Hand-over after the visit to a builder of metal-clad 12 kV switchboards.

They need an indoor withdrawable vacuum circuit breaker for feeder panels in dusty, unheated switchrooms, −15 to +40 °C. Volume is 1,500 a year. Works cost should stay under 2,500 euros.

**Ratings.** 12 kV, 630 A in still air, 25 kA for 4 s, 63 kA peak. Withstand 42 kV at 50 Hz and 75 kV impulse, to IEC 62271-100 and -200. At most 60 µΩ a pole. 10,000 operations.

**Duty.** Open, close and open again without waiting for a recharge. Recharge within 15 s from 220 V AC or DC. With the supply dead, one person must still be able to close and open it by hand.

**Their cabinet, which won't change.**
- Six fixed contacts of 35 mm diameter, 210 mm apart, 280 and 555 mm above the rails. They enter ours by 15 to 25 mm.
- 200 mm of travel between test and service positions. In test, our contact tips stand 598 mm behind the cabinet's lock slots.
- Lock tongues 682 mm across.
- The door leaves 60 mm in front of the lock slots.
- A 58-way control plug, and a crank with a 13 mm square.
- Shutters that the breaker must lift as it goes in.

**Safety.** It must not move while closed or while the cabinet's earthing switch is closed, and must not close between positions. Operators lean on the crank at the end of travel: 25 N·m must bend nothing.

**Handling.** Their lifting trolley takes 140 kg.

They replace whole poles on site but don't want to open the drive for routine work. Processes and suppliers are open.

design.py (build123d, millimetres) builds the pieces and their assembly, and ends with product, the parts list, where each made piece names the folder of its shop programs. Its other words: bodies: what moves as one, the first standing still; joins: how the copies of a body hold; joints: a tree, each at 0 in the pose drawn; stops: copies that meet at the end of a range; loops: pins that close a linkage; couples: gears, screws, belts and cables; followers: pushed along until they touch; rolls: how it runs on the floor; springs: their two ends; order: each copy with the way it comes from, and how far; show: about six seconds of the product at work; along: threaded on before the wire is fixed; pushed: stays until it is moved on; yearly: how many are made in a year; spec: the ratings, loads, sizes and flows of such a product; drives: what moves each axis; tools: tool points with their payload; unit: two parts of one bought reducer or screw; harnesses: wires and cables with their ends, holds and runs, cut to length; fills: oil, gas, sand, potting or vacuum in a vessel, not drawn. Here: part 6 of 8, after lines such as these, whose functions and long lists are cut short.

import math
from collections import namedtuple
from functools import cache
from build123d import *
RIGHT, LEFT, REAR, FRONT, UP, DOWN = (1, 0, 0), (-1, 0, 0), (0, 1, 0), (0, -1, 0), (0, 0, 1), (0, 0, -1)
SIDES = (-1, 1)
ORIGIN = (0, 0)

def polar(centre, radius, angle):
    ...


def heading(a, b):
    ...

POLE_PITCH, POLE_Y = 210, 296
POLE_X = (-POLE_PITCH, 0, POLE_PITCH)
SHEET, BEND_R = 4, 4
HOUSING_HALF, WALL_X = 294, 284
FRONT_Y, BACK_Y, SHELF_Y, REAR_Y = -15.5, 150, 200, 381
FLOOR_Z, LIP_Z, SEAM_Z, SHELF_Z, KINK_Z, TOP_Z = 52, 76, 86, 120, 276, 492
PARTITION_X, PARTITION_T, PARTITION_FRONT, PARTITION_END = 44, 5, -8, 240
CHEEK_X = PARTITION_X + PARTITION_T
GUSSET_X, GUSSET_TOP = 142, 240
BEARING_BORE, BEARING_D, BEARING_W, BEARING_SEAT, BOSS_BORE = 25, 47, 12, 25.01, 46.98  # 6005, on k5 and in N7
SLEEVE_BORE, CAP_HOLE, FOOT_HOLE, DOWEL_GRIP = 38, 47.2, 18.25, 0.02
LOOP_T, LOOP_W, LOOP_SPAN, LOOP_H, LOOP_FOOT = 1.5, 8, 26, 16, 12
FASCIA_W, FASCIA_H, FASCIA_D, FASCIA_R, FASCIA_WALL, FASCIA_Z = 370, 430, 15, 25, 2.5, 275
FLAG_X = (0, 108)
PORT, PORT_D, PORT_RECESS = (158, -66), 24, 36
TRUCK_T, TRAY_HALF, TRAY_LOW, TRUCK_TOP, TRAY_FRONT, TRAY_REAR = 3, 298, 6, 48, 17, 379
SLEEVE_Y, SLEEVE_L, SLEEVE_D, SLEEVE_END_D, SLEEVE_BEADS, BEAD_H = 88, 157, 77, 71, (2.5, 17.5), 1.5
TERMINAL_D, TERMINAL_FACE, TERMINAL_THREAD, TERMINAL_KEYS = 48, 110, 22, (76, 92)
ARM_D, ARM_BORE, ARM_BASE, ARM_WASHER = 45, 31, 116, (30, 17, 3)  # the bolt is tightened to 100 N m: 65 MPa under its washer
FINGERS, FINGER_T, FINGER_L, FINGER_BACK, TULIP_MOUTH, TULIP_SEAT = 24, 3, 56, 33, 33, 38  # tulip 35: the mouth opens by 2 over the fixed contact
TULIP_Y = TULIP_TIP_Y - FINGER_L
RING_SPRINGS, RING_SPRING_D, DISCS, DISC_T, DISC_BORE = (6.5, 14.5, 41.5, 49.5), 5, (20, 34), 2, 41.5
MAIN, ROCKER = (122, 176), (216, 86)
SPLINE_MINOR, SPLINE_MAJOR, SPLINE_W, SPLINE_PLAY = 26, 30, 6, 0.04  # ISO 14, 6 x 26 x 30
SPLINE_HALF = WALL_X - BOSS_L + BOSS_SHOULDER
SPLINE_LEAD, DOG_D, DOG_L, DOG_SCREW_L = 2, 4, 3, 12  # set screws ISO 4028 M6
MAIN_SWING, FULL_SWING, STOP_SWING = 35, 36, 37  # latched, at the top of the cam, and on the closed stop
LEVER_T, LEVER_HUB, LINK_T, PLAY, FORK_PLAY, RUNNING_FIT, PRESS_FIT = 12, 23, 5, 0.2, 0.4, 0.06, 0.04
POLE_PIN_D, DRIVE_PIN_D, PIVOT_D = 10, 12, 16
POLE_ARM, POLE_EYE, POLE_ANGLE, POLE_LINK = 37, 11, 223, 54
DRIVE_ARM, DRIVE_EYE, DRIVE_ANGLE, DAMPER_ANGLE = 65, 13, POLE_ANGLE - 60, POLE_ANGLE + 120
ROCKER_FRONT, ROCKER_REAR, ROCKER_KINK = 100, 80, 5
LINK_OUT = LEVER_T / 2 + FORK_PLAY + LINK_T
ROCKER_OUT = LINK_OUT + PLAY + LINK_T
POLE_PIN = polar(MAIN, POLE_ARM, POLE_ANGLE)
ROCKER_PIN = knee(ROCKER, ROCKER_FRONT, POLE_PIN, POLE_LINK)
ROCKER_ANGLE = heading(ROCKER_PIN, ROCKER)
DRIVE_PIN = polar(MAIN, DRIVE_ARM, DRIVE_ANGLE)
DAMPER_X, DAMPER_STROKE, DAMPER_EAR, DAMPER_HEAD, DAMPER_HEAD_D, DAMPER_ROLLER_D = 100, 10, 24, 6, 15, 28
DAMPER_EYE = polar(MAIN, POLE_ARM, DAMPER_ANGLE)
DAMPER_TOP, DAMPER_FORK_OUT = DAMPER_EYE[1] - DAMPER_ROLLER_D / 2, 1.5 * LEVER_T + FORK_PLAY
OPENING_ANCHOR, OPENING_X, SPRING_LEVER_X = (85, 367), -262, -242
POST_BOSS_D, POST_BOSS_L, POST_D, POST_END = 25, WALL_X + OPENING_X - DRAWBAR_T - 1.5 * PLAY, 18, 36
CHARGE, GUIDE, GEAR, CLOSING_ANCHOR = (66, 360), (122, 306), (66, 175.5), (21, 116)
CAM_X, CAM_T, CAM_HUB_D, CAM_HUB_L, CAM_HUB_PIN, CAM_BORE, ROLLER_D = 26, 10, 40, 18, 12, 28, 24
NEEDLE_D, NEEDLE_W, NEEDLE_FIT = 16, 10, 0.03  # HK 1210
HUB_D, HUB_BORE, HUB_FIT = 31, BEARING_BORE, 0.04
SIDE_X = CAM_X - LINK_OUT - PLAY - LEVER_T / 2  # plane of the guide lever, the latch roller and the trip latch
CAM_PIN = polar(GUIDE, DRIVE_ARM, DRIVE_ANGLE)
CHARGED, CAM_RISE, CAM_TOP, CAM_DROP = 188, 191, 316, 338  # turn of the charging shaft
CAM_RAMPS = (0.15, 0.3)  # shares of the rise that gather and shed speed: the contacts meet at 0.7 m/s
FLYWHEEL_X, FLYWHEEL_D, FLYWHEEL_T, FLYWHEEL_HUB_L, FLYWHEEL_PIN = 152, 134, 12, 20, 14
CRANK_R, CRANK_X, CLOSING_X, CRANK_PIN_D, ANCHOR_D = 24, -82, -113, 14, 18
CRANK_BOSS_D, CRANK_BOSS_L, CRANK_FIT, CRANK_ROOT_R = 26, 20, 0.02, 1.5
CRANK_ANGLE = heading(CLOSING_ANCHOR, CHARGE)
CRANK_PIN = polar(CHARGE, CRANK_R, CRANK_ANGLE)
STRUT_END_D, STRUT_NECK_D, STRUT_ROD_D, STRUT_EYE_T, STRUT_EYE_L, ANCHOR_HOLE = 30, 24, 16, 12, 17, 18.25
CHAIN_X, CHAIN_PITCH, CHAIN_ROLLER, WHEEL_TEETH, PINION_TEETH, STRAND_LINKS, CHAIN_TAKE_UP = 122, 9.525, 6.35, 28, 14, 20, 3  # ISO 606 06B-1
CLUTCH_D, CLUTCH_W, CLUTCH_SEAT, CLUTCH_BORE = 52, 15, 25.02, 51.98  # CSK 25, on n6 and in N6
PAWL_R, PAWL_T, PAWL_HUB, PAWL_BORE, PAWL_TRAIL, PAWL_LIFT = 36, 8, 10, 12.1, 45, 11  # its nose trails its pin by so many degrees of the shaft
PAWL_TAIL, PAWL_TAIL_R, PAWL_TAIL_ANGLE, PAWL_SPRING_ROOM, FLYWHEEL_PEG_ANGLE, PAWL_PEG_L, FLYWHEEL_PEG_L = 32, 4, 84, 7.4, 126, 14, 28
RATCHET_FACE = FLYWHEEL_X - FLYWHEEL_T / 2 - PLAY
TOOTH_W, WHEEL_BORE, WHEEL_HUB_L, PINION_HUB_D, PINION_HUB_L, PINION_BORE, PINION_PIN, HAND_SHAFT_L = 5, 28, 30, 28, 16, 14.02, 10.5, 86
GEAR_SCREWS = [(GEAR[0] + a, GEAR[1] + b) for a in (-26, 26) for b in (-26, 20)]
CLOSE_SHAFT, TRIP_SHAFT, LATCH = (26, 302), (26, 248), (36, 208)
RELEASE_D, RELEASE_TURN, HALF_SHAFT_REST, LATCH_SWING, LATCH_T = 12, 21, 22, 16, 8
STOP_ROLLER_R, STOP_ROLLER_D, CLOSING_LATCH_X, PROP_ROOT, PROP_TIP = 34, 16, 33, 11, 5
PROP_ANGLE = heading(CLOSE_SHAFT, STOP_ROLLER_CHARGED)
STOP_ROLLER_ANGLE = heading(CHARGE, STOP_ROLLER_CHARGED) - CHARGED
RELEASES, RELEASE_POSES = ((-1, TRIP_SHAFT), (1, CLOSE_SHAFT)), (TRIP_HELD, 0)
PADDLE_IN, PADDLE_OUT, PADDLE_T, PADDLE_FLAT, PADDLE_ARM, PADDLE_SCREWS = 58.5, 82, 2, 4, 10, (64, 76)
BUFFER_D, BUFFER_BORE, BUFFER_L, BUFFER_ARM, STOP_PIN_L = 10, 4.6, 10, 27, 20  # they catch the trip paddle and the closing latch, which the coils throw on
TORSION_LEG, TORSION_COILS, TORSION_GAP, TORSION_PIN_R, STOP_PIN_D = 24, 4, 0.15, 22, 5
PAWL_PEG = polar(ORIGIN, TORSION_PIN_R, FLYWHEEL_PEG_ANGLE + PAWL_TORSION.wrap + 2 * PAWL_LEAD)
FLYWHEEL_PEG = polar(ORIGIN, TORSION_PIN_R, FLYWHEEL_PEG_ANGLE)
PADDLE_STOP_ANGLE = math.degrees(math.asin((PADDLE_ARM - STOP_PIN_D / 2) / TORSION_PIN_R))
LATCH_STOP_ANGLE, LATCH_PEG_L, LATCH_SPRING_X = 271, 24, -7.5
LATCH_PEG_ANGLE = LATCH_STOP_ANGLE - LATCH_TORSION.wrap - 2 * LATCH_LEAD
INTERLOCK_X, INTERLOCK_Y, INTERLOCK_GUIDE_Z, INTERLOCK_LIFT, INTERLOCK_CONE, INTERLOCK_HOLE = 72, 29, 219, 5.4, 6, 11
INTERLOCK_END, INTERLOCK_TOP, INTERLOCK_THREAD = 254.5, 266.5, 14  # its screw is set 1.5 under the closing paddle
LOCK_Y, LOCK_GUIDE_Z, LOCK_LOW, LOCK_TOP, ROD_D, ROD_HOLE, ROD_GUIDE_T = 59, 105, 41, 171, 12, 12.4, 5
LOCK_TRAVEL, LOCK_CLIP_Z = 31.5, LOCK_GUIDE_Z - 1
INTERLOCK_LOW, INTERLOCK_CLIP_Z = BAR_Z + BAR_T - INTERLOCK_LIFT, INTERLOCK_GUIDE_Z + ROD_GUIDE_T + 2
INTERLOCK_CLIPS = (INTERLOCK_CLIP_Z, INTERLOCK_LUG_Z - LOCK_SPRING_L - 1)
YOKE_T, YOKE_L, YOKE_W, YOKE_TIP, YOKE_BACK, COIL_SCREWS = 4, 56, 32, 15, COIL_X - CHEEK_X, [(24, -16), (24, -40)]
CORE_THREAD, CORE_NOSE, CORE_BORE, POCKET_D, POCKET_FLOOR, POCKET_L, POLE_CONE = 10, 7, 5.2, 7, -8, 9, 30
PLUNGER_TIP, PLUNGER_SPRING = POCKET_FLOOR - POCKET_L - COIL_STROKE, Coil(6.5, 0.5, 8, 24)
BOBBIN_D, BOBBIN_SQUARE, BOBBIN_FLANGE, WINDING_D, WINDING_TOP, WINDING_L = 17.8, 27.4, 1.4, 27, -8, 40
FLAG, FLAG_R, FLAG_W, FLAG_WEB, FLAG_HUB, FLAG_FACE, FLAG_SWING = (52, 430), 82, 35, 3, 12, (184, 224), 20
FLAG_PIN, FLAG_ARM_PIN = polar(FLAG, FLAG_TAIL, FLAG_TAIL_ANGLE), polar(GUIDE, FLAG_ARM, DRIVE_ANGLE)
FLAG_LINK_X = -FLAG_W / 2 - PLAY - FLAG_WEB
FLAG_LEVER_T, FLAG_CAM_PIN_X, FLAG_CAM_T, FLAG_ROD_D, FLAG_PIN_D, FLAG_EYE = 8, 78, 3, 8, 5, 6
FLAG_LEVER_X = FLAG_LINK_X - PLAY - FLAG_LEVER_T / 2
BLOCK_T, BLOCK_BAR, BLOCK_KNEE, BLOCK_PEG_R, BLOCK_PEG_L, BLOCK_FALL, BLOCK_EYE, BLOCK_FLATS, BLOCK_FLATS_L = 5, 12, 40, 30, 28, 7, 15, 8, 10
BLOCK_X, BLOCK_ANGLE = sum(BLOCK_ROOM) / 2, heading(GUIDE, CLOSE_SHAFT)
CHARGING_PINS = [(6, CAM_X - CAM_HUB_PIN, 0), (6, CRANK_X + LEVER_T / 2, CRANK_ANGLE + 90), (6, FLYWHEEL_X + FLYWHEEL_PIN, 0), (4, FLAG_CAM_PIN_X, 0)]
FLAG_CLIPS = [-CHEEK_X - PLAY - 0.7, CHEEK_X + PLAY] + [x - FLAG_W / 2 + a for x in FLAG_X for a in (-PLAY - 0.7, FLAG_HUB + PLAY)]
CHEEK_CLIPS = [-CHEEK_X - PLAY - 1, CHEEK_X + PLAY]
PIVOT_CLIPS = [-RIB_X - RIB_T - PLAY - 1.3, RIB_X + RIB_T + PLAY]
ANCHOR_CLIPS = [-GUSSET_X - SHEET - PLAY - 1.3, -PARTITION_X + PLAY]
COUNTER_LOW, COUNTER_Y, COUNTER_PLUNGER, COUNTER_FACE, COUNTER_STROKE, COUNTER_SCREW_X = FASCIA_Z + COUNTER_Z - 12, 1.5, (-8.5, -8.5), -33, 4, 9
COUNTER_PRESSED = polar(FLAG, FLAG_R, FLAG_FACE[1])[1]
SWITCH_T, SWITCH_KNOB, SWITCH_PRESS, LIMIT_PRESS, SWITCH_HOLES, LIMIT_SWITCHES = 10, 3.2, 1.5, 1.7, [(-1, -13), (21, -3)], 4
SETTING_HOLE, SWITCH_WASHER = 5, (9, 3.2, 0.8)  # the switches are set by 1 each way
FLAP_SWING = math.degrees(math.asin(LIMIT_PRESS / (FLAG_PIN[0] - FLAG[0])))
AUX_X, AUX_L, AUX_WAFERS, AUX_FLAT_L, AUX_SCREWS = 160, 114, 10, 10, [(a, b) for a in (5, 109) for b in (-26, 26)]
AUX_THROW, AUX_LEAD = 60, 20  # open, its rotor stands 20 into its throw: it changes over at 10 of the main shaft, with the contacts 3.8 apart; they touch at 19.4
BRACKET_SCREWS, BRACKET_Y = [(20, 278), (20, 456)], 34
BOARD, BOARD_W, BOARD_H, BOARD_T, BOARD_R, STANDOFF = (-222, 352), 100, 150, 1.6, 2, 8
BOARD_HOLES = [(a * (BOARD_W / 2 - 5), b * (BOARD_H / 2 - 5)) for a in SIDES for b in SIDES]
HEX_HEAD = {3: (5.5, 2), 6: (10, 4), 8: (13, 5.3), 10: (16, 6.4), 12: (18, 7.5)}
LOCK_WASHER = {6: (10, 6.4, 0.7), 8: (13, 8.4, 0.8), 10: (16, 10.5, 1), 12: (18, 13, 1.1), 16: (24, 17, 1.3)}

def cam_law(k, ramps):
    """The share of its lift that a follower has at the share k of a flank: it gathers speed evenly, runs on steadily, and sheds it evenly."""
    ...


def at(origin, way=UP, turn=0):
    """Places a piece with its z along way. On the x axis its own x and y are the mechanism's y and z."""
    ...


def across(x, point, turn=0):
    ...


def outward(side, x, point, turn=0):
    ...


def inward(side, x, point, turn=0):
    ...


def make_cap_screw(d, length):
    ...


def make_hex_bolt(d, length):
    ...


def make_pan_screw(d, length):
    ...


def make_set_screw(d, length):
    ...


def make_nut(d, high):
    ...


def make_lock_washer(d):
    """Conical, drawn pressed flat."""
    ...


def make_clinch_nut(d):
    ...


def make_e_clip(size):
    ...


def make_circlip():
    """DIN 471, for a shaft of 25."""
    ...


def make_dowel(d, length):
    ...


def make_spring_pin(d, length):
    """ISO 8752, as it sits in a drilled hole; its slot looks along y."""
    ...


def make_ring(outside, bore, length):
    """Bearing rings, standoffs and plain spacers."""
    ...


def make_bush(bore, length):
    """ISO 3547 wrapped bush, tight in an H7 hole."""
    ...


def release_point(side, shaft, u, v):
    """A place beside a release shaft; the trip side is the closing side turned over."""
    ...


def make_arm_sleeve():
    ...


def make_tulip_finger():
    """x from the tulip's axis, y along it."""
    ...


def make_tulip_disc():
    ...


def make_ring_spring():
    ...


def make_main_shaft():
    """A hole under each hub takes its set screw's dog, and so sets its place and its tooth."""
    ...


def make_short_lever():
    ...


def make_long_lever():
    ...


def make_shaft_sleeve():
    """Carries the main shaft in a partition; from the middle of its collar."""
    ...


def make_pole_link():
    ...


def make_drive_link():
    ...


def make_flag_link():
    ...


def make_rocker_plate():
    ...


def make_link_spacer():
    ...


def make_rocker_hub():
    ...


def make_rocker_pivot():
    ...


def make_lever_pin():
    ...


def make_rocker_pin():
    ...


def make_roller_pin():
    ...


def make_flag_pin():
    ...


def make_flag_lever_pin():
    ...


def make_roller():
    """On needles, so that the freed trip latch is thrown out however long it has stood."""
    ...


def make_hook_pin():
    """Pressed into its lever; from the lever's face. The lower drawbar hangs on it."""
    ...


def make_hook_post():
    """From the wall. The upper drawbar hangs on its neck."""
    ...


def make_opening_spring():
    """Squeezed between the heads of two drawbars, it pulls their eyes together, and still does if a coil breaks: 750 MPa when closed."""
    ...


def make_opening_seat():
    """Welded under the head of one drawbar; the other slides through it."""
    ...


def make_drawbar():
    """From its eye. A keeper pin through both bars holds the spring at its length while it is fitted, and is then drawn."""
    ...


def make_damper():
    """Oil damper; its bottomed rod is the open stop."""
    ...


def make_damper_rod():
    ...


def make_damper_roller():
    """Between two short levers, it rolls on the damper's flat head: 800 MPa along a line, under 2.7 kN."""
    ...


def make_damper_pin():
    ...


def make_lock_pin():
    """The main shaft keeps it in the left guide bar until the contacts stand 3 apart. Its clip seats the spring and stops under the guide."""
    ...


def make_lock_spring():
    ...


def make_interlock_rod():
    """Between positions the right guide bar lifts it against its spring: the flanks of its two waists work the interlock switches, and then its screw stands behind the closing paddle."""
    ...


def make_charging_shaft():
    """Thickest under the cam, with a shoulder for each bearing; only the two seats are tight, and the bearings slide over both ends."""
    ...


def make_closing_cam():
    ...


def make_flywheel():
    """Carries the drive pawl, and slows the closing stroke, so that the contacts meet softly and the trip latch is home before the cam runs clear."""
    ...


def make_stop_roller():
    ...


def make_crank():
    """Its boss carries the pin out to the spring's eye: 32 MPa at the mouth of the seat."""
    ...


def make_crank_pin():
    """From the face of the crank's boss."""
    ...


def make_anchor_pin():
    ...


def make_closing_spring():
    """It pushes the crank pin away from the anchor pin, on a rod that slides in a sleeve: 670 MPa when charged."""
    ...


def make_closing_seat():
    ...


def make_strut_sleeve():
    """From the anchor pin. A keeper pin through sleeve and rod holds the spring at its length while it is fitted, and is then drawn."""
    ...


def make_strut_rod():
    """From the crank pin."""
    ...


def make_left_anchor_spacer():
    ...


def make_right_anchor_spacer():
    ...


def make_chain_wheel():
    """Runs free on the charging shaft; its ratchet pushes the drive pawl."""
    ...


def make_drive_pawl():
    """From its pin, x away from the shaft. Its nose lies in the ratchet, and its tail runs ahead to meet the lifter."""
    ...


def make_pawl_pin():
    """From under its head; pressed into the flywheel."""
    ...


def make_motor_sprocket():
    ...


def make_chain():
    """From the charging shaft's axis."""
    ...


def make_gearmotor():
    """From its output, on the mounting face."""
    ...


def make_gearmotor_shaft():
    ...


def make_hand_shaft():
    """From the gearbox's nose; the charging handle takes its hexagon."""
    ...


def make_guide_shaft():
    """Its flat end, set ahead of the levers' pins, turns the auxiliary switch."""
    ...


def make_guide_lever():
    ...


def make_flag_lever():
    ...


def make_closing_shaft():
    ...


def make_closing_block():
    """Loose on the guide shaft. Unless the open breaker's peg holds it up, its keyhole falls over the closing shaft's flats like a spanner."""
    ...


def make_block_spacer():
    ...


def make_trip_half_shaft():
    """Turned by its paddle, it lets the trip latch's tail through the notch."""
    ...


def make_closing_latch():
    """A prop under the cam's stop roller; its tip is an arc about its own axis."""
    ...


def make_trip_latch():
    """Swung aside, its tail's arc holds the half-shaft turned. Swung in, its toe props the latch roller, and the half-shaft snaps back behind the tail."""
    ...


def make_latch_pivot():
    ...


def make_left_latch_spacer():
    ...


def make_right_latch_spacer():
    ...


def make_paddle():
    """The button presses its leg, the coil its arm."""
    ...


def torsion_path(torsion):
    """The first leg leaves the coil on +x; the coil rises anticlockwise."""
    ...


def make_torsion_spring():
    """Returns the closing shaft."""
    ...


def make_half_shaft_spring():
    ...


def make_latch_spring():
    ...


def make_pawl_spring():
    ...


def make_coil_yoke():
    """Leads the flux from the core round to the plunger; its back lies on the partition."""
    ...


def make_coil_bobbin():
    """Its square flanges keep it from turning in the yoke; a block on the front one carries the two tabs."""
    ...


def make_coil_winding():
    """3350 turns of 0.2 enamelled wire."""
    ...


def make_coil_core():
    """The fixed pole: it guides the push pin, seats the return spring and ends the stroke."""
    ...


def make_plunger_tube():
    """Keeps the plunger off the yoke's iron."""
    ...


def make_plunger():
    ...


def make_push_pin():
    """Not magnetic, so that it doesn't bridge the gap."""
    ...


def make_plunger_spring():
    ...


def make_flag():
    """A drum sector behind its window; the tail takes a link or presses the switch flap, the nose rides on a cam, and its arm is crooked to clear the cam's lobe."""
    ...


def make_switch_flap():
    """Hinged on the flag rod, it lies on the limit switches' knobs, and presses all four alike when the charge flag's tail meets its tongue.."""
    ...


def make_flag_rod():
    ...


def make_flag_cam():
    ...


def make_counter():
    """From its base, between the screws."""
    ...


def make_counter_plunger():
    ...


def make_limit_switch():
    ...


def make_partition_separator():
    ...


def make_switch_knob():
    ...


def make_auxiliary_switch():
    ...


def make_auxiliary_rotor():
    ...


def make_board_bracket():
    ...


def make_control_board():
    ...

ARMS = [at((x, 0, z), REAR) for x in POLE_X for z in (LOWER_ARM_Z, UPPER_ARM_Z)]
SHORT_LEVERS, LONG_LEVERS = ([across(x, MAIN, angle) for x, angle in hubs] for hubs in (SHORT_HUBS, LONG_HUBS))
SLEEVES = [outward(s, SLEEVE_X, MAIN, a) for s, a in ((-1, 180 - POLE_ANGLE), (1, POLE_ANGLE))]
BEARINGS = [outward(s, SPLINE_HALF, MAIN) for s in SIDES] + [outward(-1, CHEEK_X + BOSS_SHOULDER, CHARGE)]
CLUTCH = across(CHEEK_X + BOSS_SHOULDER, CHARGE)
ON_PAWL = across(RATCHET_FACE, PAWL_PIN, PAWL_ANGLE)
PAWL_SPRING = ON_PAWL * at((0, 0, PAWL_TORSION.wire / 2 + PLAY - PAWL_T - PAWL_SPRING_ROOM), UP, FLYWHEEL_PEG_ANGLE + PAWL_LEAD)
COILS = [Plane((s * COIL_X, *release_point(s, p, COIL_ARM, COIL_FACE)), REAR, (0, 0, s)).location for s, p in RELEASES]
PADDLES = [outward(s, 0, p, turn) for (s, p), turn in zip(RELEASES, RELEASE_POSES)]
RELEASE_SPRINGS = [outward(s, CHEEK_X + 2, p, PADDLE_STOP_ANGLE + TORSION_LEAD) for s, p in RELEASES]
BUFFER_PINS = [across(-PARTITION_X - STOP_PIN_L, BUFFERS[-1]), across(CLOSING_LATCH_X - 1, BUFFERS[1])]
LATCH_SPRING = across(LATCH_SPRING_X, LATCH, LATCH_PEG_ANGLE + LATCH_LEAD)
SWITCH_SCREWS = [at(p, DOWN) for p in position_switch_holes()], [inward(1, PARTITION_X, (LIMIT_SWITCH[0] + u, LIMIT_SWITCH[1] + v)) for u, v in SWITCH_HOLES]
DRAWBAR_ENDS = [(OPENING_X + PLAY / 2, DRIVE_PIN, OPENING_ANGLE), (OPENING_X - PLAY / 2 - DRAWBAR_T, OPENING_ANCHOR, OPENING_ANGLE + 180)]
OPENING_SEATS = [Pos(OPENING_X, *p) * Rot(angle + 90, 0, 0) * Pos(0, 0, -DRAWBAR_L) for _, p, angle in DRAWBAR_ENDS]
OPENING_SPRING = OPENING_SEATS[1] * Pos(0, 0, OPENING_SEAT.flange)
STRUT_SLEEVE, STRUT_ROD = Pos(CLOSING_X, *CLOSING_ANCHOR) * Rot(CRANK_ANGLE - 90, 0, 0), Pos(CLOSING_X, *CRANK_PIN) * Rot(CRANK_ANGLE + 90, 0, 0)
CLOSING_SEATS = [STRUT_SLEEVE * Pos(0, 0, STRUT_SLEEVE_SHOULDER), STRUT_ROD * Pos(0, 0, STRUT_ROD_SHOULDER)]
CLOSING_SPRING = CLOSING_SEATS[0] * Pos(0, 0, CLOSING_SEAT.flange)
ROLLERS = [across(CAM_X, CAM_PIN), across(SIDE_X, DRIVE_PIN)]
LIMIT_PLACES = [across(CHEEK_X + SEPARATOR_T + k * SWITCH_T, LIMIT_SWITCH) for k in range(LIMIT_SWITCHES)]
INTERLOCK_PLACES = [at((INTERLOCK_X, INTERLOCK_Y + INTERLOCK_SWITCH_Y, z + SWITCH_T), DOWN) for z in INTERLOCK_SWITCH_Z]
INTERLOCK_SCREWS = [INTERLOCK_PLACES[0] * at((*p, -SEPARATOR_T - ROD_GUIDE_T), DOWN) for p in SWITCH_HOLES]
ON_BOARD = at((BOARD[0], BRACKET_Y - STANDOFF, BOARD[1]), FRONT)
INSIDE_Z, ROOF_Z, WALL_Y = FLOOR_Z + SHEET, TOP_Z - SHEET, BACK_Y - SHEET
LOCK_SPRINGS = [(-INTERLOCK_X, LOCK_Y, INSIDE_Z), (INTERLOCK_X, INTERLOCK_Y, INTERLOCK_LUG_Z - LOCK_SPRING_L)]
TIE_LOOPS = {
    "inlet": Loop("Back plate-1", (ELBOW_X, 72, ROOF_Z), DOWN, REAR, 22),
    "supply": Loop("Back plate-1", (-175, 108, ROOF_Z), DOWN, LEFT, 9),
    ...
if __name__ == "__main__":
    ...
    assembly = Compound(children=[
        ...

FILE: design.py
        *[arm * Pos(0, 0, POLE_Y + TERMINAL_FACE + ARM_BASE) * make_ring(*ARM_WASHER) for arm in ARMS],  # Arm seat washer
        *[arm * Pos(0, 0, POLE_Y + TERMINAL_FACE + ARM_BASE + ARM_WASHER[2]) * make_lock_washer(16) for arm in ARMS],  # Arm washer
        *[arm * Pos(0, 0, POLE_Y + TERMINAL_FACE + ARM_BASE + ARM_WASHER[2] + LOCK_WASHER[16][2]) * make_cap_screw(16, 140) for arm in ARMS],  # Arm bolt
        *[arm * Pos(0, 0, POLE_Y + SLEEVE_Y) * make_arm_sleeve() for arm in ARMS],  # Arm sleeve
        *[arm * Pos(0, 0, TULIP_Y + z) * make_tulip_disc() for z in DISCS for arm in ARMS],  # Tulip disc
        *[arm * Pos(0, 0, TULIP_Y) * Rot(0, 0, k * 360 / FINGERS) * Rot(90, 0, 0) * make_tulip_finger() for k in range(FINGERS) for arm in ARMS],  # Tulip finger
        *[arm * Pos(0, 0, TULIP_Y + z) * make_ring_spring() for z in RING_SPRINGS for arm in ARMS],  # Ring spring

        across(0, MAIN, POLE_ANGLE) * make_main_shaft(),  # Main shaft-1
        *[place * make_ring(32, BEARING_BORE, BEARING_W) for place in BEARINGS],  # Bearing inner ring
        *[place * make_ring(BEARING_D, 32.5, BEARING_W) for place in BEARINGS],  # Bearing outer ring
        *[outward(s, SPLINE_HALF + BEARING_W, MAIN) * make_circlip() for s in SIDES],  # Main shaft circlip
        *[place * make_short_lever() for place in SHORT_LEVERS],  # Short lever
        *[place * make_long_lever() for place in LONG_LEVERS],  # Long lever
        *[place * make_shaft_sleeve() for place in SLEEVES],  # Shaft sleeve
        *[place * at((0, DOG_L - DOG_SCREW_L - SPLINE_MINOR / 2, 0), FRONT) * make_set_screw(6, DOG_SCREW_L) for place in SHORT_LEVERS + LONG_LEVERS + SLEEVES],  # Lever set screw
        *[across(x + a, POLE_PIN, heading(POLE_PIN, ROCKER_PIN)) * make_pole_link() for x in POLE_X for a in (-LINK_OUT, LINK_OUT - LINK_T)],  # Pole link
        *[across(x - LEVER_T / 2 - FORK_PLAY, ROCKER_PIN) * make_link_spacer() for x in POLE_X],  # Link spacer
        *[across(x - LINK_OUT, POLE_PIN) * make_lever_pin() for x in POLE_X],  # Lever pin
        *[across(x - ROCKER_OUT, ROCKER_PIN) * make_rocker_pin() for x in POLE_X],  # Rocker pin
        *[across(x + a + PLAY, p) * make_e_clip(8) for x in POLE_X for a, p in ((LINK_OUT, POLE_PIN), (ROCKER_OUT, ROCKER_PIN))],  # Link clip
        *[across(x + a, ROCKER, ROCKER_ANGLE) * make_rocker_plate() for x in POLE_X for a in (-ROCKER_OUT, ROCKER_OUT - LINK_T)],  # Rocker plate
        *[across(x - LINK_OUT - PLAY, ROCKER) * make_rocker_hub() for x in POLE_X],  # Rocker hub
        *[at((x + s * ROCKER_OUT, *ROCKER), (-s, 0, 0)) * make_bush(PIVOT_D, 15) for x in POLE_X for s in SIDES],  # Rocker bush
        *[across(x, ROCKER) * make_rocker_pivot() for x in POLE_X],  # Rocker pivot
        *[across(x + a, ROCKER) * make_e_clip(12) for x in POLE_X for a in PIVOT_CLIPS],  # Pivot clip
        outward(-1, LEVER_T / 2 - SPRING_LEVER_X, DRIVE_PIN) * make_hook_pin(),  # Hook pin-1
        across(-WALL_X, OPENING_ANCHOR) * make_hook_post(),  # Hook post-1
        across(POST_END - WALL_X, OPENING_ANCHOR) * make_hex_bolt(8, 50),  # Hook post screw-1
        outward(-1, PLAY / 2 - OPENING_X, DRIVE_PIN) * make_e_clip(12),  # Hook pin clip-1
        *[across(*end) * make_drawbar() for end in DRAWBAR_ENDS],  # Drawbar
        *[place * make_opening_seat() for place in OPENING_SEATS],  # Opening seat
        OPENING_SPRING * make_opening_spring(),  # Opening spring-1
        across(DAMPER_X, DAMPER_EYE) * make_damper_roller(),  # Damper roller-1
        across(DAMPER_X - DAMPER_FORK_OUT, DAMPER_EYE) * make_damper_pin(),  # Damper pin-1
        across(DAMPER_X + DAMPER_FORK_OUT + PLAY, DAMPER_EYE) * make_e_clip(8),  # Damper pin clip-1
        Pos(DAMPER_X, DAMPER_EYE[0], INSIDE_Z) * make_damper(),  # Damper-1
        Pos(DAMPER_X, DAMPER_EYE[0], DAMPER_TOP) * make_damper_rod(),  # Damper rod-1
        *[Pos(DAMPER_X + s * DAMPER_EAR, DAMPER_EYE[0], INSIDE_Z + 6) * make_hex_bolt(6, 16) for s in SIDES],  # Damper screw
        *[at((DAMPER_X + s * DAMPER_EAR, DAMPER_EYE[0], FLOOR_Z), DOWN) * make_clinch_nut(6) for s in SIDES],  # Floor nut
        Pos(-INTERLOCK_X, LOCK_Y, LOCK_LOW) * make_lock_pin(),  # Lock pin-1
        *[Pos(p) * make_lock_spring() for p in LOCK_SPRINGS],  # Lock spring
        at((-INTERLOCK_X, LOCK_Y, LOCK_CLIP_Z), UP, 90) * make_e_clip(8),  # Lock pin clip-1
        Pos(INTERLOCK_X, INTERLOCK_Y, INTERLOCK_LOW) * make_interlock_rod(),  # Interlock rod-1
        *[at((INTERLOCK_X, INTERLOCK_Y, z), UP, 90) * make_e_clip(8) for z in INTERLOCK_CLIPS],  # Interlock clip
        Pos(INTERLOCK_X, INTERLOCK_Y, INTERLOCK_TOP - HEX_HEAD[6][1]) * make_hex_bolt(6, 16),  # Interlock screw-1
        Pos(INTERLOCK_X, INTERLOCK_Y, INTERLOCK_END) * make_nut(6, 5.2),  # Interlock nut-1
        *[place * make_limit_switch() for place in INTERLOCK_PLACES],  # Interlock switch
        *[place * make_switch_knob() for place in INTERLOCK_PLACES],  # Interlock switch knob
        *[place * make_ring(*SWITCH_WASHER) for place in INTERLOCK_SCREWS],  # Shelf washer
        *[place * Pos(0, 0, SWITCH_WASHER[2]) * make_pan_screw(3, 30) for place in INTERLOCK_SCREWS],  # Interlock switch screw
        *[INTERLOCK_PLACES[1] * Pos(*p, SWITCH_T) * make_nut(3, 2.4) for p in SWITCH_HOLES],  # Interlock switch nut

        across(0, CHARGE) * make_charging_shaft(),  # Charging shaft-1
        across(CAM_X, CHARGE) * make_closing_cam(),  # Closing cam-1
        across(CAM_X + CAM_T / 2, polar(CHARGE, STOP_ROLLER_R, STOP_ROLLER_ANGLE)) * make_stop_roller(),  # Stop roller-1
        inward(1, CAM_X - CAM_T / 2, polar(CHARGE, STOP_ROLLER_R, STOP_ROLLER_ANGLE)) * make_nut(6, 5.2),  # Stop roller nut-1
        across(FLYWHEEL_X, CHARGE) * make_flywheel(),  # Flywheel-1
        across(CRANK_X, CHARGE, CRANK_ANGLE) * make_crank(),  # Crank-1
        *[across(x, CHARGE, a) * at((-20, 0, 0), RIGHT) * make_dowel(d, 40) for d, x, a in CHARGING_PINS[:3]],  # Hub pin
        outward(-1, CRANK_BOSS_L - CRANK_X, CRANK_PIN, -CRANK_ANGLE) * make_crank_pin(),  # Crank pin-1
        across(CRANK_X + LEVER_T / 2, CRANK_PIN, CRANK_ANGLE + 90) * at((-14, 0, 0), RIGHT) * make_spring_pin(4, 28),  # Crank peg-1
        outward(-1, STRUT_EYE_T / 2 + PLAY - CLOSING_X, CRANK_PIN) * make_e_clip(12),  # Crank pin clip-1
        across(0, CLOSING_ANCHOR) * make_anchor_pin(),  # Anchor pin-1
        *[across(x, CLOSING_ANCHOR) * make_e_clip(12) for x in ANCHOR_CLIPS],  # Anchor clip
        inward(-1, GUSSET_X - PLAY, CLOSING_ANCHOR) * make_left_anchor_spacer(),  # Left anchor spacer-1
        outward(-1, CHEEK_X + PLAY, CLOSING_ANCHOR) * make_right_anchor_spacer(),  # Right anchor spacer-1
        STRUT_SLEEVE * make_strut_sleeve(),  # Strut sleeve-1
        STRUT_ROD * make_strut_rod(),  # Strut rod-1
        across(CLOSING_X - STRUT_EYE_T / 2, CRANK_PIN) * make_bush(CRANK_PIN_D, STRUT_EYE_T),  # Strut bush-1
        *[place * make_closing_seat() for place in CLOSING_SEATS],  # Closing seat
        CLOSING_SPRING * make_closing_spring(),  # Closing spring-1
        CLUTCH * make_ring(CLUTCH_D, 34.5, CLUTCH_W),  # One-way clutch-1
        CLUTCH * make_ring(34, BEARING_BORE, CLUTCH_W),  # One-way clutch ring-1
        ON_PAWL * make_drive_pawl(),  # Drive pawl-1
        ON_PAWL * Pos(0, 0, -PAWL_T - PAWL_SPRING_ROOM) * make_pawl_pin(),  # Pawl pin-1
        ON_PAWL * Pos(*PAWL_PEG, -PAWL_PEG_L) * make_spring_pin(STOP_PIN_D, PAWL_PEG_L),  # Pawl peg-1
        ON_PAWL * Pos(*FLYWHEEL_PEG, PLAY + FLYWHEEL_T - FLYWHEEL_PEG_L) * make_dowel(STOP_PIN_D, FLYWHEEL_PEG_L),  # Flywheel peg-1
        PAWL_SPRING * make_pawl_spring(),  # Pawl spring-1

        inward(1, RATCHET_FACE, CHARGE) * make_ring(WHEEL_BORE + PRESS_FIT, HUB_BORE, WHEEL_HUB_L),  # Chain wheel bush-1
        inward(1, RATCHET_FACE - WHEEL_HUB_L - PLAY, CHARGE, 180) * make_circlip(),  # Chain wheel circlip-1
        across(CHAIN_X, CHARGE) * make_chain_wheel(),  # Chain wheel-1
        across(CHAIN_X, CHARGE) * make_chain(),  # Chain-1
        across(CHAIN_X, GEAR) * make_motor_sprocket(),  # Motor sprocket-1
        across(CHAIN_X - PINION_PIN, GEAR) * at((-14, 0, 0), RIGHT) * make_dowel(5, 28),  # Sprocket pin-1
        across(GUSSET_X + SHEET, GEAR) * make_gearmotor(),  # Gearmotor case-1
        across(GUSSET_X + SHEET, GEAR) * make_gearmotor_shaft(),  # Gearmotor shaft-1
        at((PORT[0], GEAR[0] - 74, FASCIA_Z + PORT[1]), FRONT) * make_hand_shaft(),  # Hand charging shaft-1
        *[inward(1, GUSSET_X, p) * make_lock_washer(6) for p in GEAR_SCREWS],  # Gearmotor lock washer
        *[inward(1, GUSSET_X - LOCK_WASHER[6][2], p) * make_hex_bolt(6, 16) for p in GEAR_SCREWS],  # Gearmotor screw

        across(0, GUIDE, DRIVE_ANGLE + AUX_LEAD) * make_guide_shaft(),  # Guide shaft-1
        across(SIDE_X, GUIDE, DRIVE_ANGLE) * make_guide_lever(),  # Guide lever-1
        across(SIDE_X - LEVER_T / 2, CAM_PIN) * make_bush(12, LEVER_T),  # Guide lever bush-1
        across(FLAG_LEVER_X, GUIDE, DRIVE_ANGLE) * make_flag_lever(),  # Flag lever-1
        across(BLOCK_X, GUIDE) * make_closing_block(),  # Closing block-1
        across(BLOCK_X - BLOCK_T / 2, GUIDE) * make_bush(RELEASE_D, BLOCK_T),  # Block bush-1
        *[at((BLOCK_X + s * (BLOCK_T / 2 + PLAY), *GUIDE), (s, 0, 0)) * make_block_spacer() for s in SIDES],  # Block spacer
        across(SIDE_X + LEVER_T / 2 - BLOCK_PEG_L, polar(GUIDE, BLOCK_PEG_R, DRIVE_ANGLE)) * make_dowel(STOP_PIN_D, BLOCK_PEG_L),  # Block peg-1
        *[across(CAM_X + a, DRIVE_PIN, 90) * make_drive_link() for a in (-LINK_OUT, LINK_OUT - LINK_T)],  # Drive link
        *[place * make_roller() for place in ROLLERS],  # Roller
        *[place * Pos(0, 0, -NEEDLE_W / 2) * make_ring(NEEDLE_D + DOWEL_GRIP, DRIVE_PIN_D, NEEDLE_W) for place in ROLLERS],  # Needle bearing
        *[across(SIDE_X - LEVER_T / 2 - PLAY, p) * make_roller_pin() for p in (CAM_PIN, DRIVE_PIN)],  # Roller pin
        *[across(CAM_X + LINK_OUT + PLAY, p) * make_e_clip(8) for p in (CAM_PIN, DRIVE_PIN)],  # Roller clip
        PADDLES[0] * make_trip_half_shaft(),  # Trip half-shaft-1
        across(0, CLOSE_SHAFT) * make_closing_shaft(),  # Closing shaft-1
        across(CLOSING_LATCH_X + LATCH_T / 2, CLOSE_SHAFT, PROP_ANGLE) * make_closing_latch(),  # Closing latch-1
        *[across(x, p, a + 90) * at((-12, 0, 0), RIGHT) * make_dowel(4, 24) for x, p, a in ((SIDE_X, GUIDE, DRIVE_ANGLE), (FLAG_LEVER_X, GUIDE, DRIVE_ANGLE), (CLOSING_LATCH_X + LATCH_T / 2, CLOSE_SHAFT, PROP_ANGLE))],  # Cross pin
        *[across(x, p) * make_e_clip(8) for p in (TRIP_SHAFT, CLOSE_SHAFT, GUIDE) for x in CHEEK_CLIPS],  # Shaft clip
        across(SIDE_X, LATCH) * make_trip_latch(),  # Trip latch-1
        across(SIDE_X - LATCH_T / 2, LATCH) * make_bush(RELEASE_D, LATCH_T),  # Latch bush-1
        across(SIDE_X + LATCH_T / 2 - LATCH_PEG_L, polar(LATCH, TORSION_PIN_R, LATCH_PEG_ANGLE)) * make_spring_pin(STOP_PIN_D, LATCH_PEG_L),  # Latch peg-1
        across(0, LATCH) * make_latch_pivot(),  # Latch pivot-1
        *[across(x, LATCH) * make_e_clip(8) for x in CHEEK_CLIPS],  # Latch clip
        inward(-1, PARTITION_X - PLAY, LATCH) * make_left_latch_spacer(),  # Left latch spacer-1
        inward(1, PARTITION_X - PLAY, LATCH) * make_right_latch_spacer(),  # Right latch spacer-1
        across(-50, polar(LATCH, TORSION_PIN_R, LATCH_STOP_ANGLE)) * make_dowel(STOP_PIN_D, 100),  # Latch stop-1
        *[place * make_paddle() for place in PADDLES],  # Paddle
        *[place * at((-PADDLE_FLAT - PADDLE_T, 0, z), LEFT) * make_pan_screw(4, 10) for place in PADDLES for z in PADDLE_SCREWS],  # Paddle screw
        *[outward(s, PARTITION_X, release_point(s, p, *polar(ORIGIN, TORSION_PIN_R, PADDLE_STOP_ANGLE))) * make_dowel(STOP_PIN_D, STOP_PIN_L) for s, p in RELEASES],  # Paddle stop
        *[place * make_dowel(STOP_PIN_D, STOP_PIN_L) for place in BUFFER_PINS],  # Buffer pin
        *[place * Pos(0, 0, 0.5) * make_ring(BUFFER_D, BUFFER_BORE, BUFFER_L) for place in BUFFER_PINS],  # Release buffer
        RELEASE_SPRINGS[0] * make_half_shaft_spring(),  # Half-shaft spring-1
        RELEASE_SPRINGS[1] * make_torsion_spring(),  # Torsion spring-1
        LATCH_SPRING * make_latch_spring(),  # Latch spring-1

        *[coil * make_coil_yoke() for coil in COILS],  # Coil yoke
        *[coil * make_coil_bobbin() for coil in COILS],  # Coil bobbin
        *[coil * Pos(0, 0, WINDING_TOP - WINDING_L) * make_coil_winding() for coil in COILS],  # Coil winding
        *[coil * make_coil_core() for coil in COILS],  # Coil core
        *[coil * make_nut(CORE_THREAD, 5) for coil in COILS],  # Core nut
        *[coil * Pos(0, 0, -YOKE_L) * make_plunger_tube() for coil in COILS],  # Plunger tube
        *[coil * make_plunger() for coil in COILS],  # Plunger
        *[coil * make_push_pin() for coil in COILS],  # Push pin
        *[coil * Pos(0, 0, PLUNGER_TIP) * make_plunger_spring() for coil in COILS],  # Plunger spring
        *[coil * Pos(0, 0, CORE_NOSE) * make_e_clip(4) for coil in COILS],  # Push pin clip
        *[coil * at((x, YOKE_BACK - YOKE_T, z), FRONT) * make_cap_screw(4, 10) for coil in COILS for x, z in COIL_SCREWS],  # Coil screw

        across(0, FLAG) * make_flag_rod(),  # Flag rod-1
        *[across(x, FLAG, -90) * make_e_clip(6) for x in FLAG_CLIPS],  # Flag rod clip
        across(FLAG_X[0] - FLAG_W / 2, FLAG) * make_flag(),  # Position flag-1
        across(FLAG_X[1] - FLAG_W / 2, FLAG) * make_flag(),  # Charge flag-1
        across(FLAG_LINK_X, FLAG_ARM_PIN, heading(FLAG_ARM_PIN, FLAG_PIN)) * make_flag_link(),  # Flag link-1
        across(FLAG_LINK_X, FLAG_PIN) * make_flag_pin(),  # Flag pin-1
        across(FLAG_LINK_X - PLAY - FLAG_LEVER_T, FLAG_ARM_PIN) * make_flag_lever_pin(),  # Flag lever pin-1
        *[across(FLAG_LINK_X + k * (FLAG_WEB + PLAY), p) * make_e_clip(4) for k, p in ((2, FLAG_PIN), (1, FLAG_ARM_PIN))],  # Flag link clip
        across(0, CHARGE) * make_flag_cam(),  # Flag cam-1
        across(FLAG_CAM_PIN_X, CHARGE) * at((-15, 0, 0), RIGHT) * make_dowel(4, 30),  # Flag cam pin-1
        across(0, FLAG, FLAP_SWING) * make_switch_flap(),  # Switch flap-1
        *[place * make_partition_separator() for place in (LIMIT_PLACES[0], INTERLOCK_PLACES[0])],  # Partition separator
        *[place * make_limit_switch() for place in LIMIT_PLACES],  # Limit switch
        *[place * make_switch_knob() for place in LIMIT_PLACES],  # Limit switch knob
        *[place * make_ring(*SWITCH_WASHER) for place in SWITCH_SCREWS[1]],  # Partition washer
        *[place * Pos(0, 0, SWITCH_WASHER[2]) * make_cap_screw(3, 50) for place in SWITCH_SCREWS[1]],  # Limit switch screw
        *[LIMIT_PLACES[-1] * Pos(*p, SWITCH_T) * make_nut(3, 2.4) for p in SWITCH_HOLES],  # Limit switch nut
        Pos(0, COUNTER_Y, COUNTER_LOW) * make_counter(),  # Counter-1
        at((*COUNTER_PLUNGER, COUNTER_PRESSED), DOWN) * make_counter_plunger(),  # Counter plunger-1
        *[at((s * COUNTER_SCREW_X, COUNTER_Y, COUNTER_LOW - TRUCK_T), DOWN) * make_cap_screw(3, 10) for s in SIDES],  # Counter screw
        across(AUX_X, GUIDE) * make_auxiliary_switch(),  # Auxiliary switch-1
        across(AUX_X, GUIDE, DRIVE_ANGLE + AUX_LEAD) * make_auxiliary_rotor(),  # Auxiliary switch rotor-1
        *[at((AUX_X + a, BACK_Y - SHEET - 2, GUIDE[1] + b), FRONT) * make_pan_screw(4, 6) for a, b in AUX_SCREWS],  # Auxiliary switch screw
        Pos(0, 0, 0) * make_board_bracket(),  # Board bracket-1
        *[across(2 - WALL_X, p) * make_pan_screw(4, 12) for p in BRACKET_SCREWS],  # Bracket screw
        *[ON_BOARD * Pos(*p, -STANDOFF) * make_ring(4.2, 3, STANDOFF) for p in BOARD_HOLES],  # Board standoff
        ON_BOARD * make_control_board(),  # Control board-1
        *[ON_BOARD * Pos(*p, BOARD_T) * make_pan_screw(3, 6) for p in BOARD_HOLES],  # Board screw
    ])


# ======== The product

GREY, ZINC, SILVER, RESIN_RED, DARK, BLACK, HARD = "#a5b0ae paint", "zinc steel", "silver", "#5e2018 plastic", "#33393d plastic", "#121315 plastic", "blackened steel"
S235, DC01, FREE_CUTTING, C45, CASE_STEEL, SPRING_STEEL = "mild steel S235", "steel DC01", "free-cutting steel 11SMnPb30", "steel C45", "case-hardening steel 16MnCr5", "spring steel"
S355, S700MC, ALLOY_STEEL, STAINLESS, BRONZE, OFHC, CONDUCTOR = "structural steel S355", "structural steel S700MC", "alloy steel 42CrMo4", "stainless steel 304L", "bronze CuSn12", "copper OFHC", "aluminium 6101-T6"
GEARMOTOR = "permanent-magnet DC gearmotor 220 V 70 W, suppressed, worm gearbox 6 rpm 32 N m with hand input and slip clutch"
MICRO_SWITCH = "micro switch 250 V 16 A, 28 x 16 x 10"
AUXILIARY = f"rotary auxiliary switch 220 V 10 A, 10 make and 10 break contacts, {AUX_THROW} degree throw, changing over at {AUX_THROW // 2}"
PLUG = "58-way control plug 250 V 10 A with locking lever"
SOLENOID = "release solenoid 220 V DC 368 W for 50 ms, 131.5 ohm, 9.5 mm stroke"
DAMPER = "oil damper 30 x 90, 10 mm stroke, 30 J, spring return, flat head hardened to 55 HRC"
COUNTER = "five-digit stroke counter, spring return"
ONE_WAY = "ball bearing with sprag clutch CSK 25, 25 x 52 x 15, 85 N m"


def made(folder, material, finish, *threads, **more):
    return {"folder": folder, "material": material, "finish": finish, **({"threads": list(threads)} if threads else {}), **more}


def unit(name, finish, material, grams, *threads, **more):
    return {"bought": name, "finish": finish, "material": material, "grams": grams, **({"threads": list(threads)} if threads else {}), **more}


def thread(male, d, pitch, start, end, at=ORIGIN):
    """Between two heights, or two points."""
    start, end = (p if isinstance(p, tuple) else (*at, p) for p in (start, end))
    return {"male": male, "d": d, "pitch": pitch, "from": start, "to": end}


def each(name, count, first=1):
    return [f"{name}-{k}" for k in range(first, first + count)]


def share(name, count, n):
    """The copies that the nth pole or side has."""
    return each(name, count, count * (n - 1) + 1)


def joined(kind, first, *others):
    return [[first, other, kind] for other in others]


def slanted(angle, length=1):
    return (0, *polar(ORIGIN, length, angle))


def put(copies, way=None, travel=60, **more):
    return {"put": [copies] if isinstance(copies, str) else copies, **({"from": way, "travel": travel} if way else {}), **more}


def led(copies, *moves):
    return put(copies, path=list(moves))


def hinge(name, on, point, x=0, **more):
    return {"name": name, "type": "hinge", "on": on, "moves": name, "at": (x, *point), "axis": RIGHT, **more}


def slide(name, on, point, axis, low, high, **more):
    return {"name": name, "type": "slide", "on": on, "moves": name, "at": point, "axis": axis, "range": [low, high], **more}


def follower(joint, toward, *between):
    return {"joint": joint, "between": list(between), "toward": toward}


def spring(copy, first, start, second, end):
    return {"copy": copy, "from": [first, tuple(start)], "to": [second, tuple(end)]}


def leg_spring(copy, torsion, place, first, second):
    start, _, end = torsion_path(torsion)
    return spring(copy, first, (place * Pos(start @ 0)).position, second, (place * Pos(end @ 1)).position)


def pole_bodies(n):
    return {
        f"link {n}": [*share("Pole link", 2, n), f"Link spacer-{n}", f"Lever pin-{n}", f"Rocker pin-{n}", *share("Link clip", 2, n)],
        f"rocker {n}": [*share("Rocker plate", 2, n), *share("Rocker bush", 2, n), f"Rocker hub-{n}"],
        f"stroke {n}": [f"{name}-{n}" for name in ("Drive stud", "Spring seat", "Trunnion", "Stud sleeve", "Stud lock washer", "Stud nut")],
        **{f"slide block {k}": [f"Slide block-{k}"] for k in (2 * n - 1, 2 * n)},
        f"wipe {n}": [f"{name}-{n}" for name in ("Moving stem", "Bellows shield", "Pull rod", "Rod insert", "Rod cup", "Cup nut")] + [f"Contact {name}-{2 * n - 1}" for name in ("cup", "support", "disc")] + [f"Stem washer-{2 * n - 1}"],
    }


def pole_joins(n):
    low, high = 2 * n - 1, 2 * n
    return [
        *joined("overmould", f"Pole body-{n}", f"Upper terminal-{n}", f"Lower terminal-{n}", f"Silicone jacket-{n}", f"Fixed stem-{n}", f"End cap-{low}", f"End cap-{high}", *share("Pole insert", 4, n)),
        *joined("overmould", f"Silicone jacket-{n}", f"Ceramic envelope-{n}", f"End cap-{low}", f"End cap-{high}"),
        *joined("braze", f"Ceramic envelope-{n}", f"End cap-{low}", f"End cap-{high}", f"Vapour shield-{n}"),
        *joined("braze", f"Fixed stem-{n}", f"End cap-{high}", f"Contact cup-{high}"),
        *joined("braze", f"Moving stem-{n}", f"Bellows shield-{n}", f"Contact cup-{low}"),
        *[[f"Contact cup-{k}", f"Contact {name}-{k}", "braze"] for k in (low, high) for name in ("support", "disc")],
        *joined("braze", f"Bellows-{n}", f"End cap-{low}"),
        *joined("weld", f"Getter-{n}", f"End cap-{high}"),  # spot welds
        [f"Guide bush-{n}", f"End cap-{low}", "glue"], [f"Inner shed-{n}", f"Pole body-{n}", "glue"],
        [f"Sealing disc-{n}", f"Upper terminal-{n}", "press"], [f"Stud bush-{n}", f"Stud guide-{n}", "press"],
        *joined("overmould", f"Pull rod-{n}", f"Rod insert-{n}", f"Rod cup-{n}"),
        *joined("weld", f"Link spacer-{n}", *share("Pole link", 2, n)),
        *joined("weld", f"Rocker hub-{n}", *share("Rocker plate", 2, n)),
        *joined("press", f"Rocker hub-{n}", *share("Rocker bush", 2, n)),
    ]


def pole_steps(n):
    low, high = 2 * n - 1, 2 * n
    return [
        {"group": f"fixed end {n}", "steps": [put(f"End cap-{high}"), put(f"Getter-{n}", DOWN), put(f"Fixed stem-{n}", UP), put(f"Contact cup-{high}", DOWN), put(f"Contact support-{high}", DOWN), put(f"Contact disc-{high}", DOWN)]},
        {"group": f"interrupter {n}", "steps": [
            put(f"Moving stem-{n}"), put(f"Contact cup-{low}", UP), put(f"Contact support-{low}", UP), put(f"Contact disc-{low}", UP),
            put(f"Bellows shield-{n}", DOWN, 100), put(f"Bellows-{n}", DOWN, 100), put(f"End cap-{low}", DOWN),
            put(f"Ceramic envelope-{n}", UP, 100), put(f"Vapour shield-{n}", UP, 120), put(f"@fixed end {n}", UP, 80)]},
        {"group": f"strap {n}", "steps": [put(f"Flexible strap-{n}"), put(f"Strap clamp-{n}", UP)]},
        {"group": f"pull rod {n}", "steps": [
            put([f"Rod insert-{n}", f"Rod cup-{n}"]), put(f"Pull rod-{n}", in_place="poured"),
            put(f"Contact spring-{n}", DOWN), put(f"Spring seat-{n}", DOWN), put(f"Drive stud-{n}", DOWN), put(f"Cup nut-{n}", DOWN, 110)]},
        {"group": f"pole {n}", "steps": [
            put(f"@interrupter {n}"), put(f"Silicone jacket-{n}", in_place="poured"), put(f"Upper terminal-{n}", UP), put(f"Stem washer-{high}", UP), put(f"Stem screw-{n}", UP), put(f"Sealing disc-{n}", UP),
            put([f"Lower terminal-{n}", *share("Pole insert", 4, n)], DOWN), put(f"Pole body-{n}", in_place="poured"),
            put(f"Guide bush-{n}", DOWN, 250), put(f"@strap {n}", DOWN, 200), put(f"Strap washer-{n}", REAR, 100), put(f"Strap screw-{n}", REAR, 100),
            put(f"Inner shed-{n}", DOWN, 130), put(f"Stem washer-{low}", DOWN, 200), put(f"@pull rod {n}", DOWN, 220)]},
    ]


def rocker_steps(n):
    plates, links = share("Rocker plate", 2, n), share("Pole link", 2, n)
    return [
        {"group": f"fork {n}", "steps": [put(f"Link spacer-{n}"), put(links[0], LEFT), put(links[1], RIGHT)]},
        {"group": f"trunnion {n}", "steps": [put(f"Trunnion-{n}"), put(f"Slide block-{2 * n - 1}", LEFT), put(f"Slide block-{2 * n}", RIGHT)]},
        {"group": f"rocker {n}", "steps": [
            put(f"Rocker hub-{n}"), put(plates[0], LEFT), put(plates[1], RIGHT), put(f"Rocker bush-{2 * n - 1}", LEFT), put(f"Rocker bush-{2 * n}", RIGHT),
            put(f"@trunnion {n}", slanted(ROCKER_ANGLE + ROCKER_KINK)),
            put(f"@fork {n}", UP), put(f"Rocker pin-{n}", LEFT), put(f"Short lever-{n}", UP), put(f"Lever pin-{n}", LEFT), put(share("Link clip", 2, n), FRONT)]},
    ]


def solenoid_steps(n, side):
    pieces = ("Coil yoke", "Coil bobbin", "Coil winding", "Coil core", "Core nut", "Plunger tube", "Plunger", "Push pin", "Push pin clip", "Plunger spring")
    return [put([f"{name}-{n}" for name in pieces], (side, 0, 0), 40), led(share("Coil screw", 2, n), (side * 45, 0, 0), (0, -110, 0))]


def finger_step(k):
    u, v = polar(ORIGIN, 1, k * 360 / FINGERS)
    return put(share("Tulip finger", len(ARMS), k + 1), (u, 0, -v), 30)


def closing_step(k):
    """The cam's rise swings the main shaft."""
    move = {"charging": CAM_RISE + (CAM_TOP - CAM_RISE) * k, "main shaft": FULL_SWING * cam_law(k, CAM_RAMPS)}
    return {"move": move, "seconds": 0.05, "steady": True}


def tie(name):
    """The bundle lies on the bar of its loop."""
    loop = TIE_LOOPS[name]
    return {"tie": f"Tie loop-{list(TIE_LOOPS).index(name) + 1}", "at": tuple(Vector(loop.foot) + Vector(loop.rise) * (LOOP_H + loop.bundle / 2)), "along": loop.along}


def terminals(copy, by, out, pins):
    return {"on": copy, "by": by, "out": out, "at": tuple(sum(map(Vector, pins.values()), Vector()) / len(pins)), "pins": pins}


def tabs(copy, place, out, **tips):
    return terminals(copy, "spade 4.8", out, {name: tuple((place * Pos(p)).position) for name, p in tips.items()})


def tied(*via):
    return {"via": list(via), "cover": "ties"}


def wrapped(*via):
    """The trunks, where they pass the partitions and the mechanism."""
    return {"via": list(via), "cover": "grey spiral"}


def wire(net, start, end, amps=0.1, section=0.75):
    return [net, start, end, f"{section} mm2 black", amps]
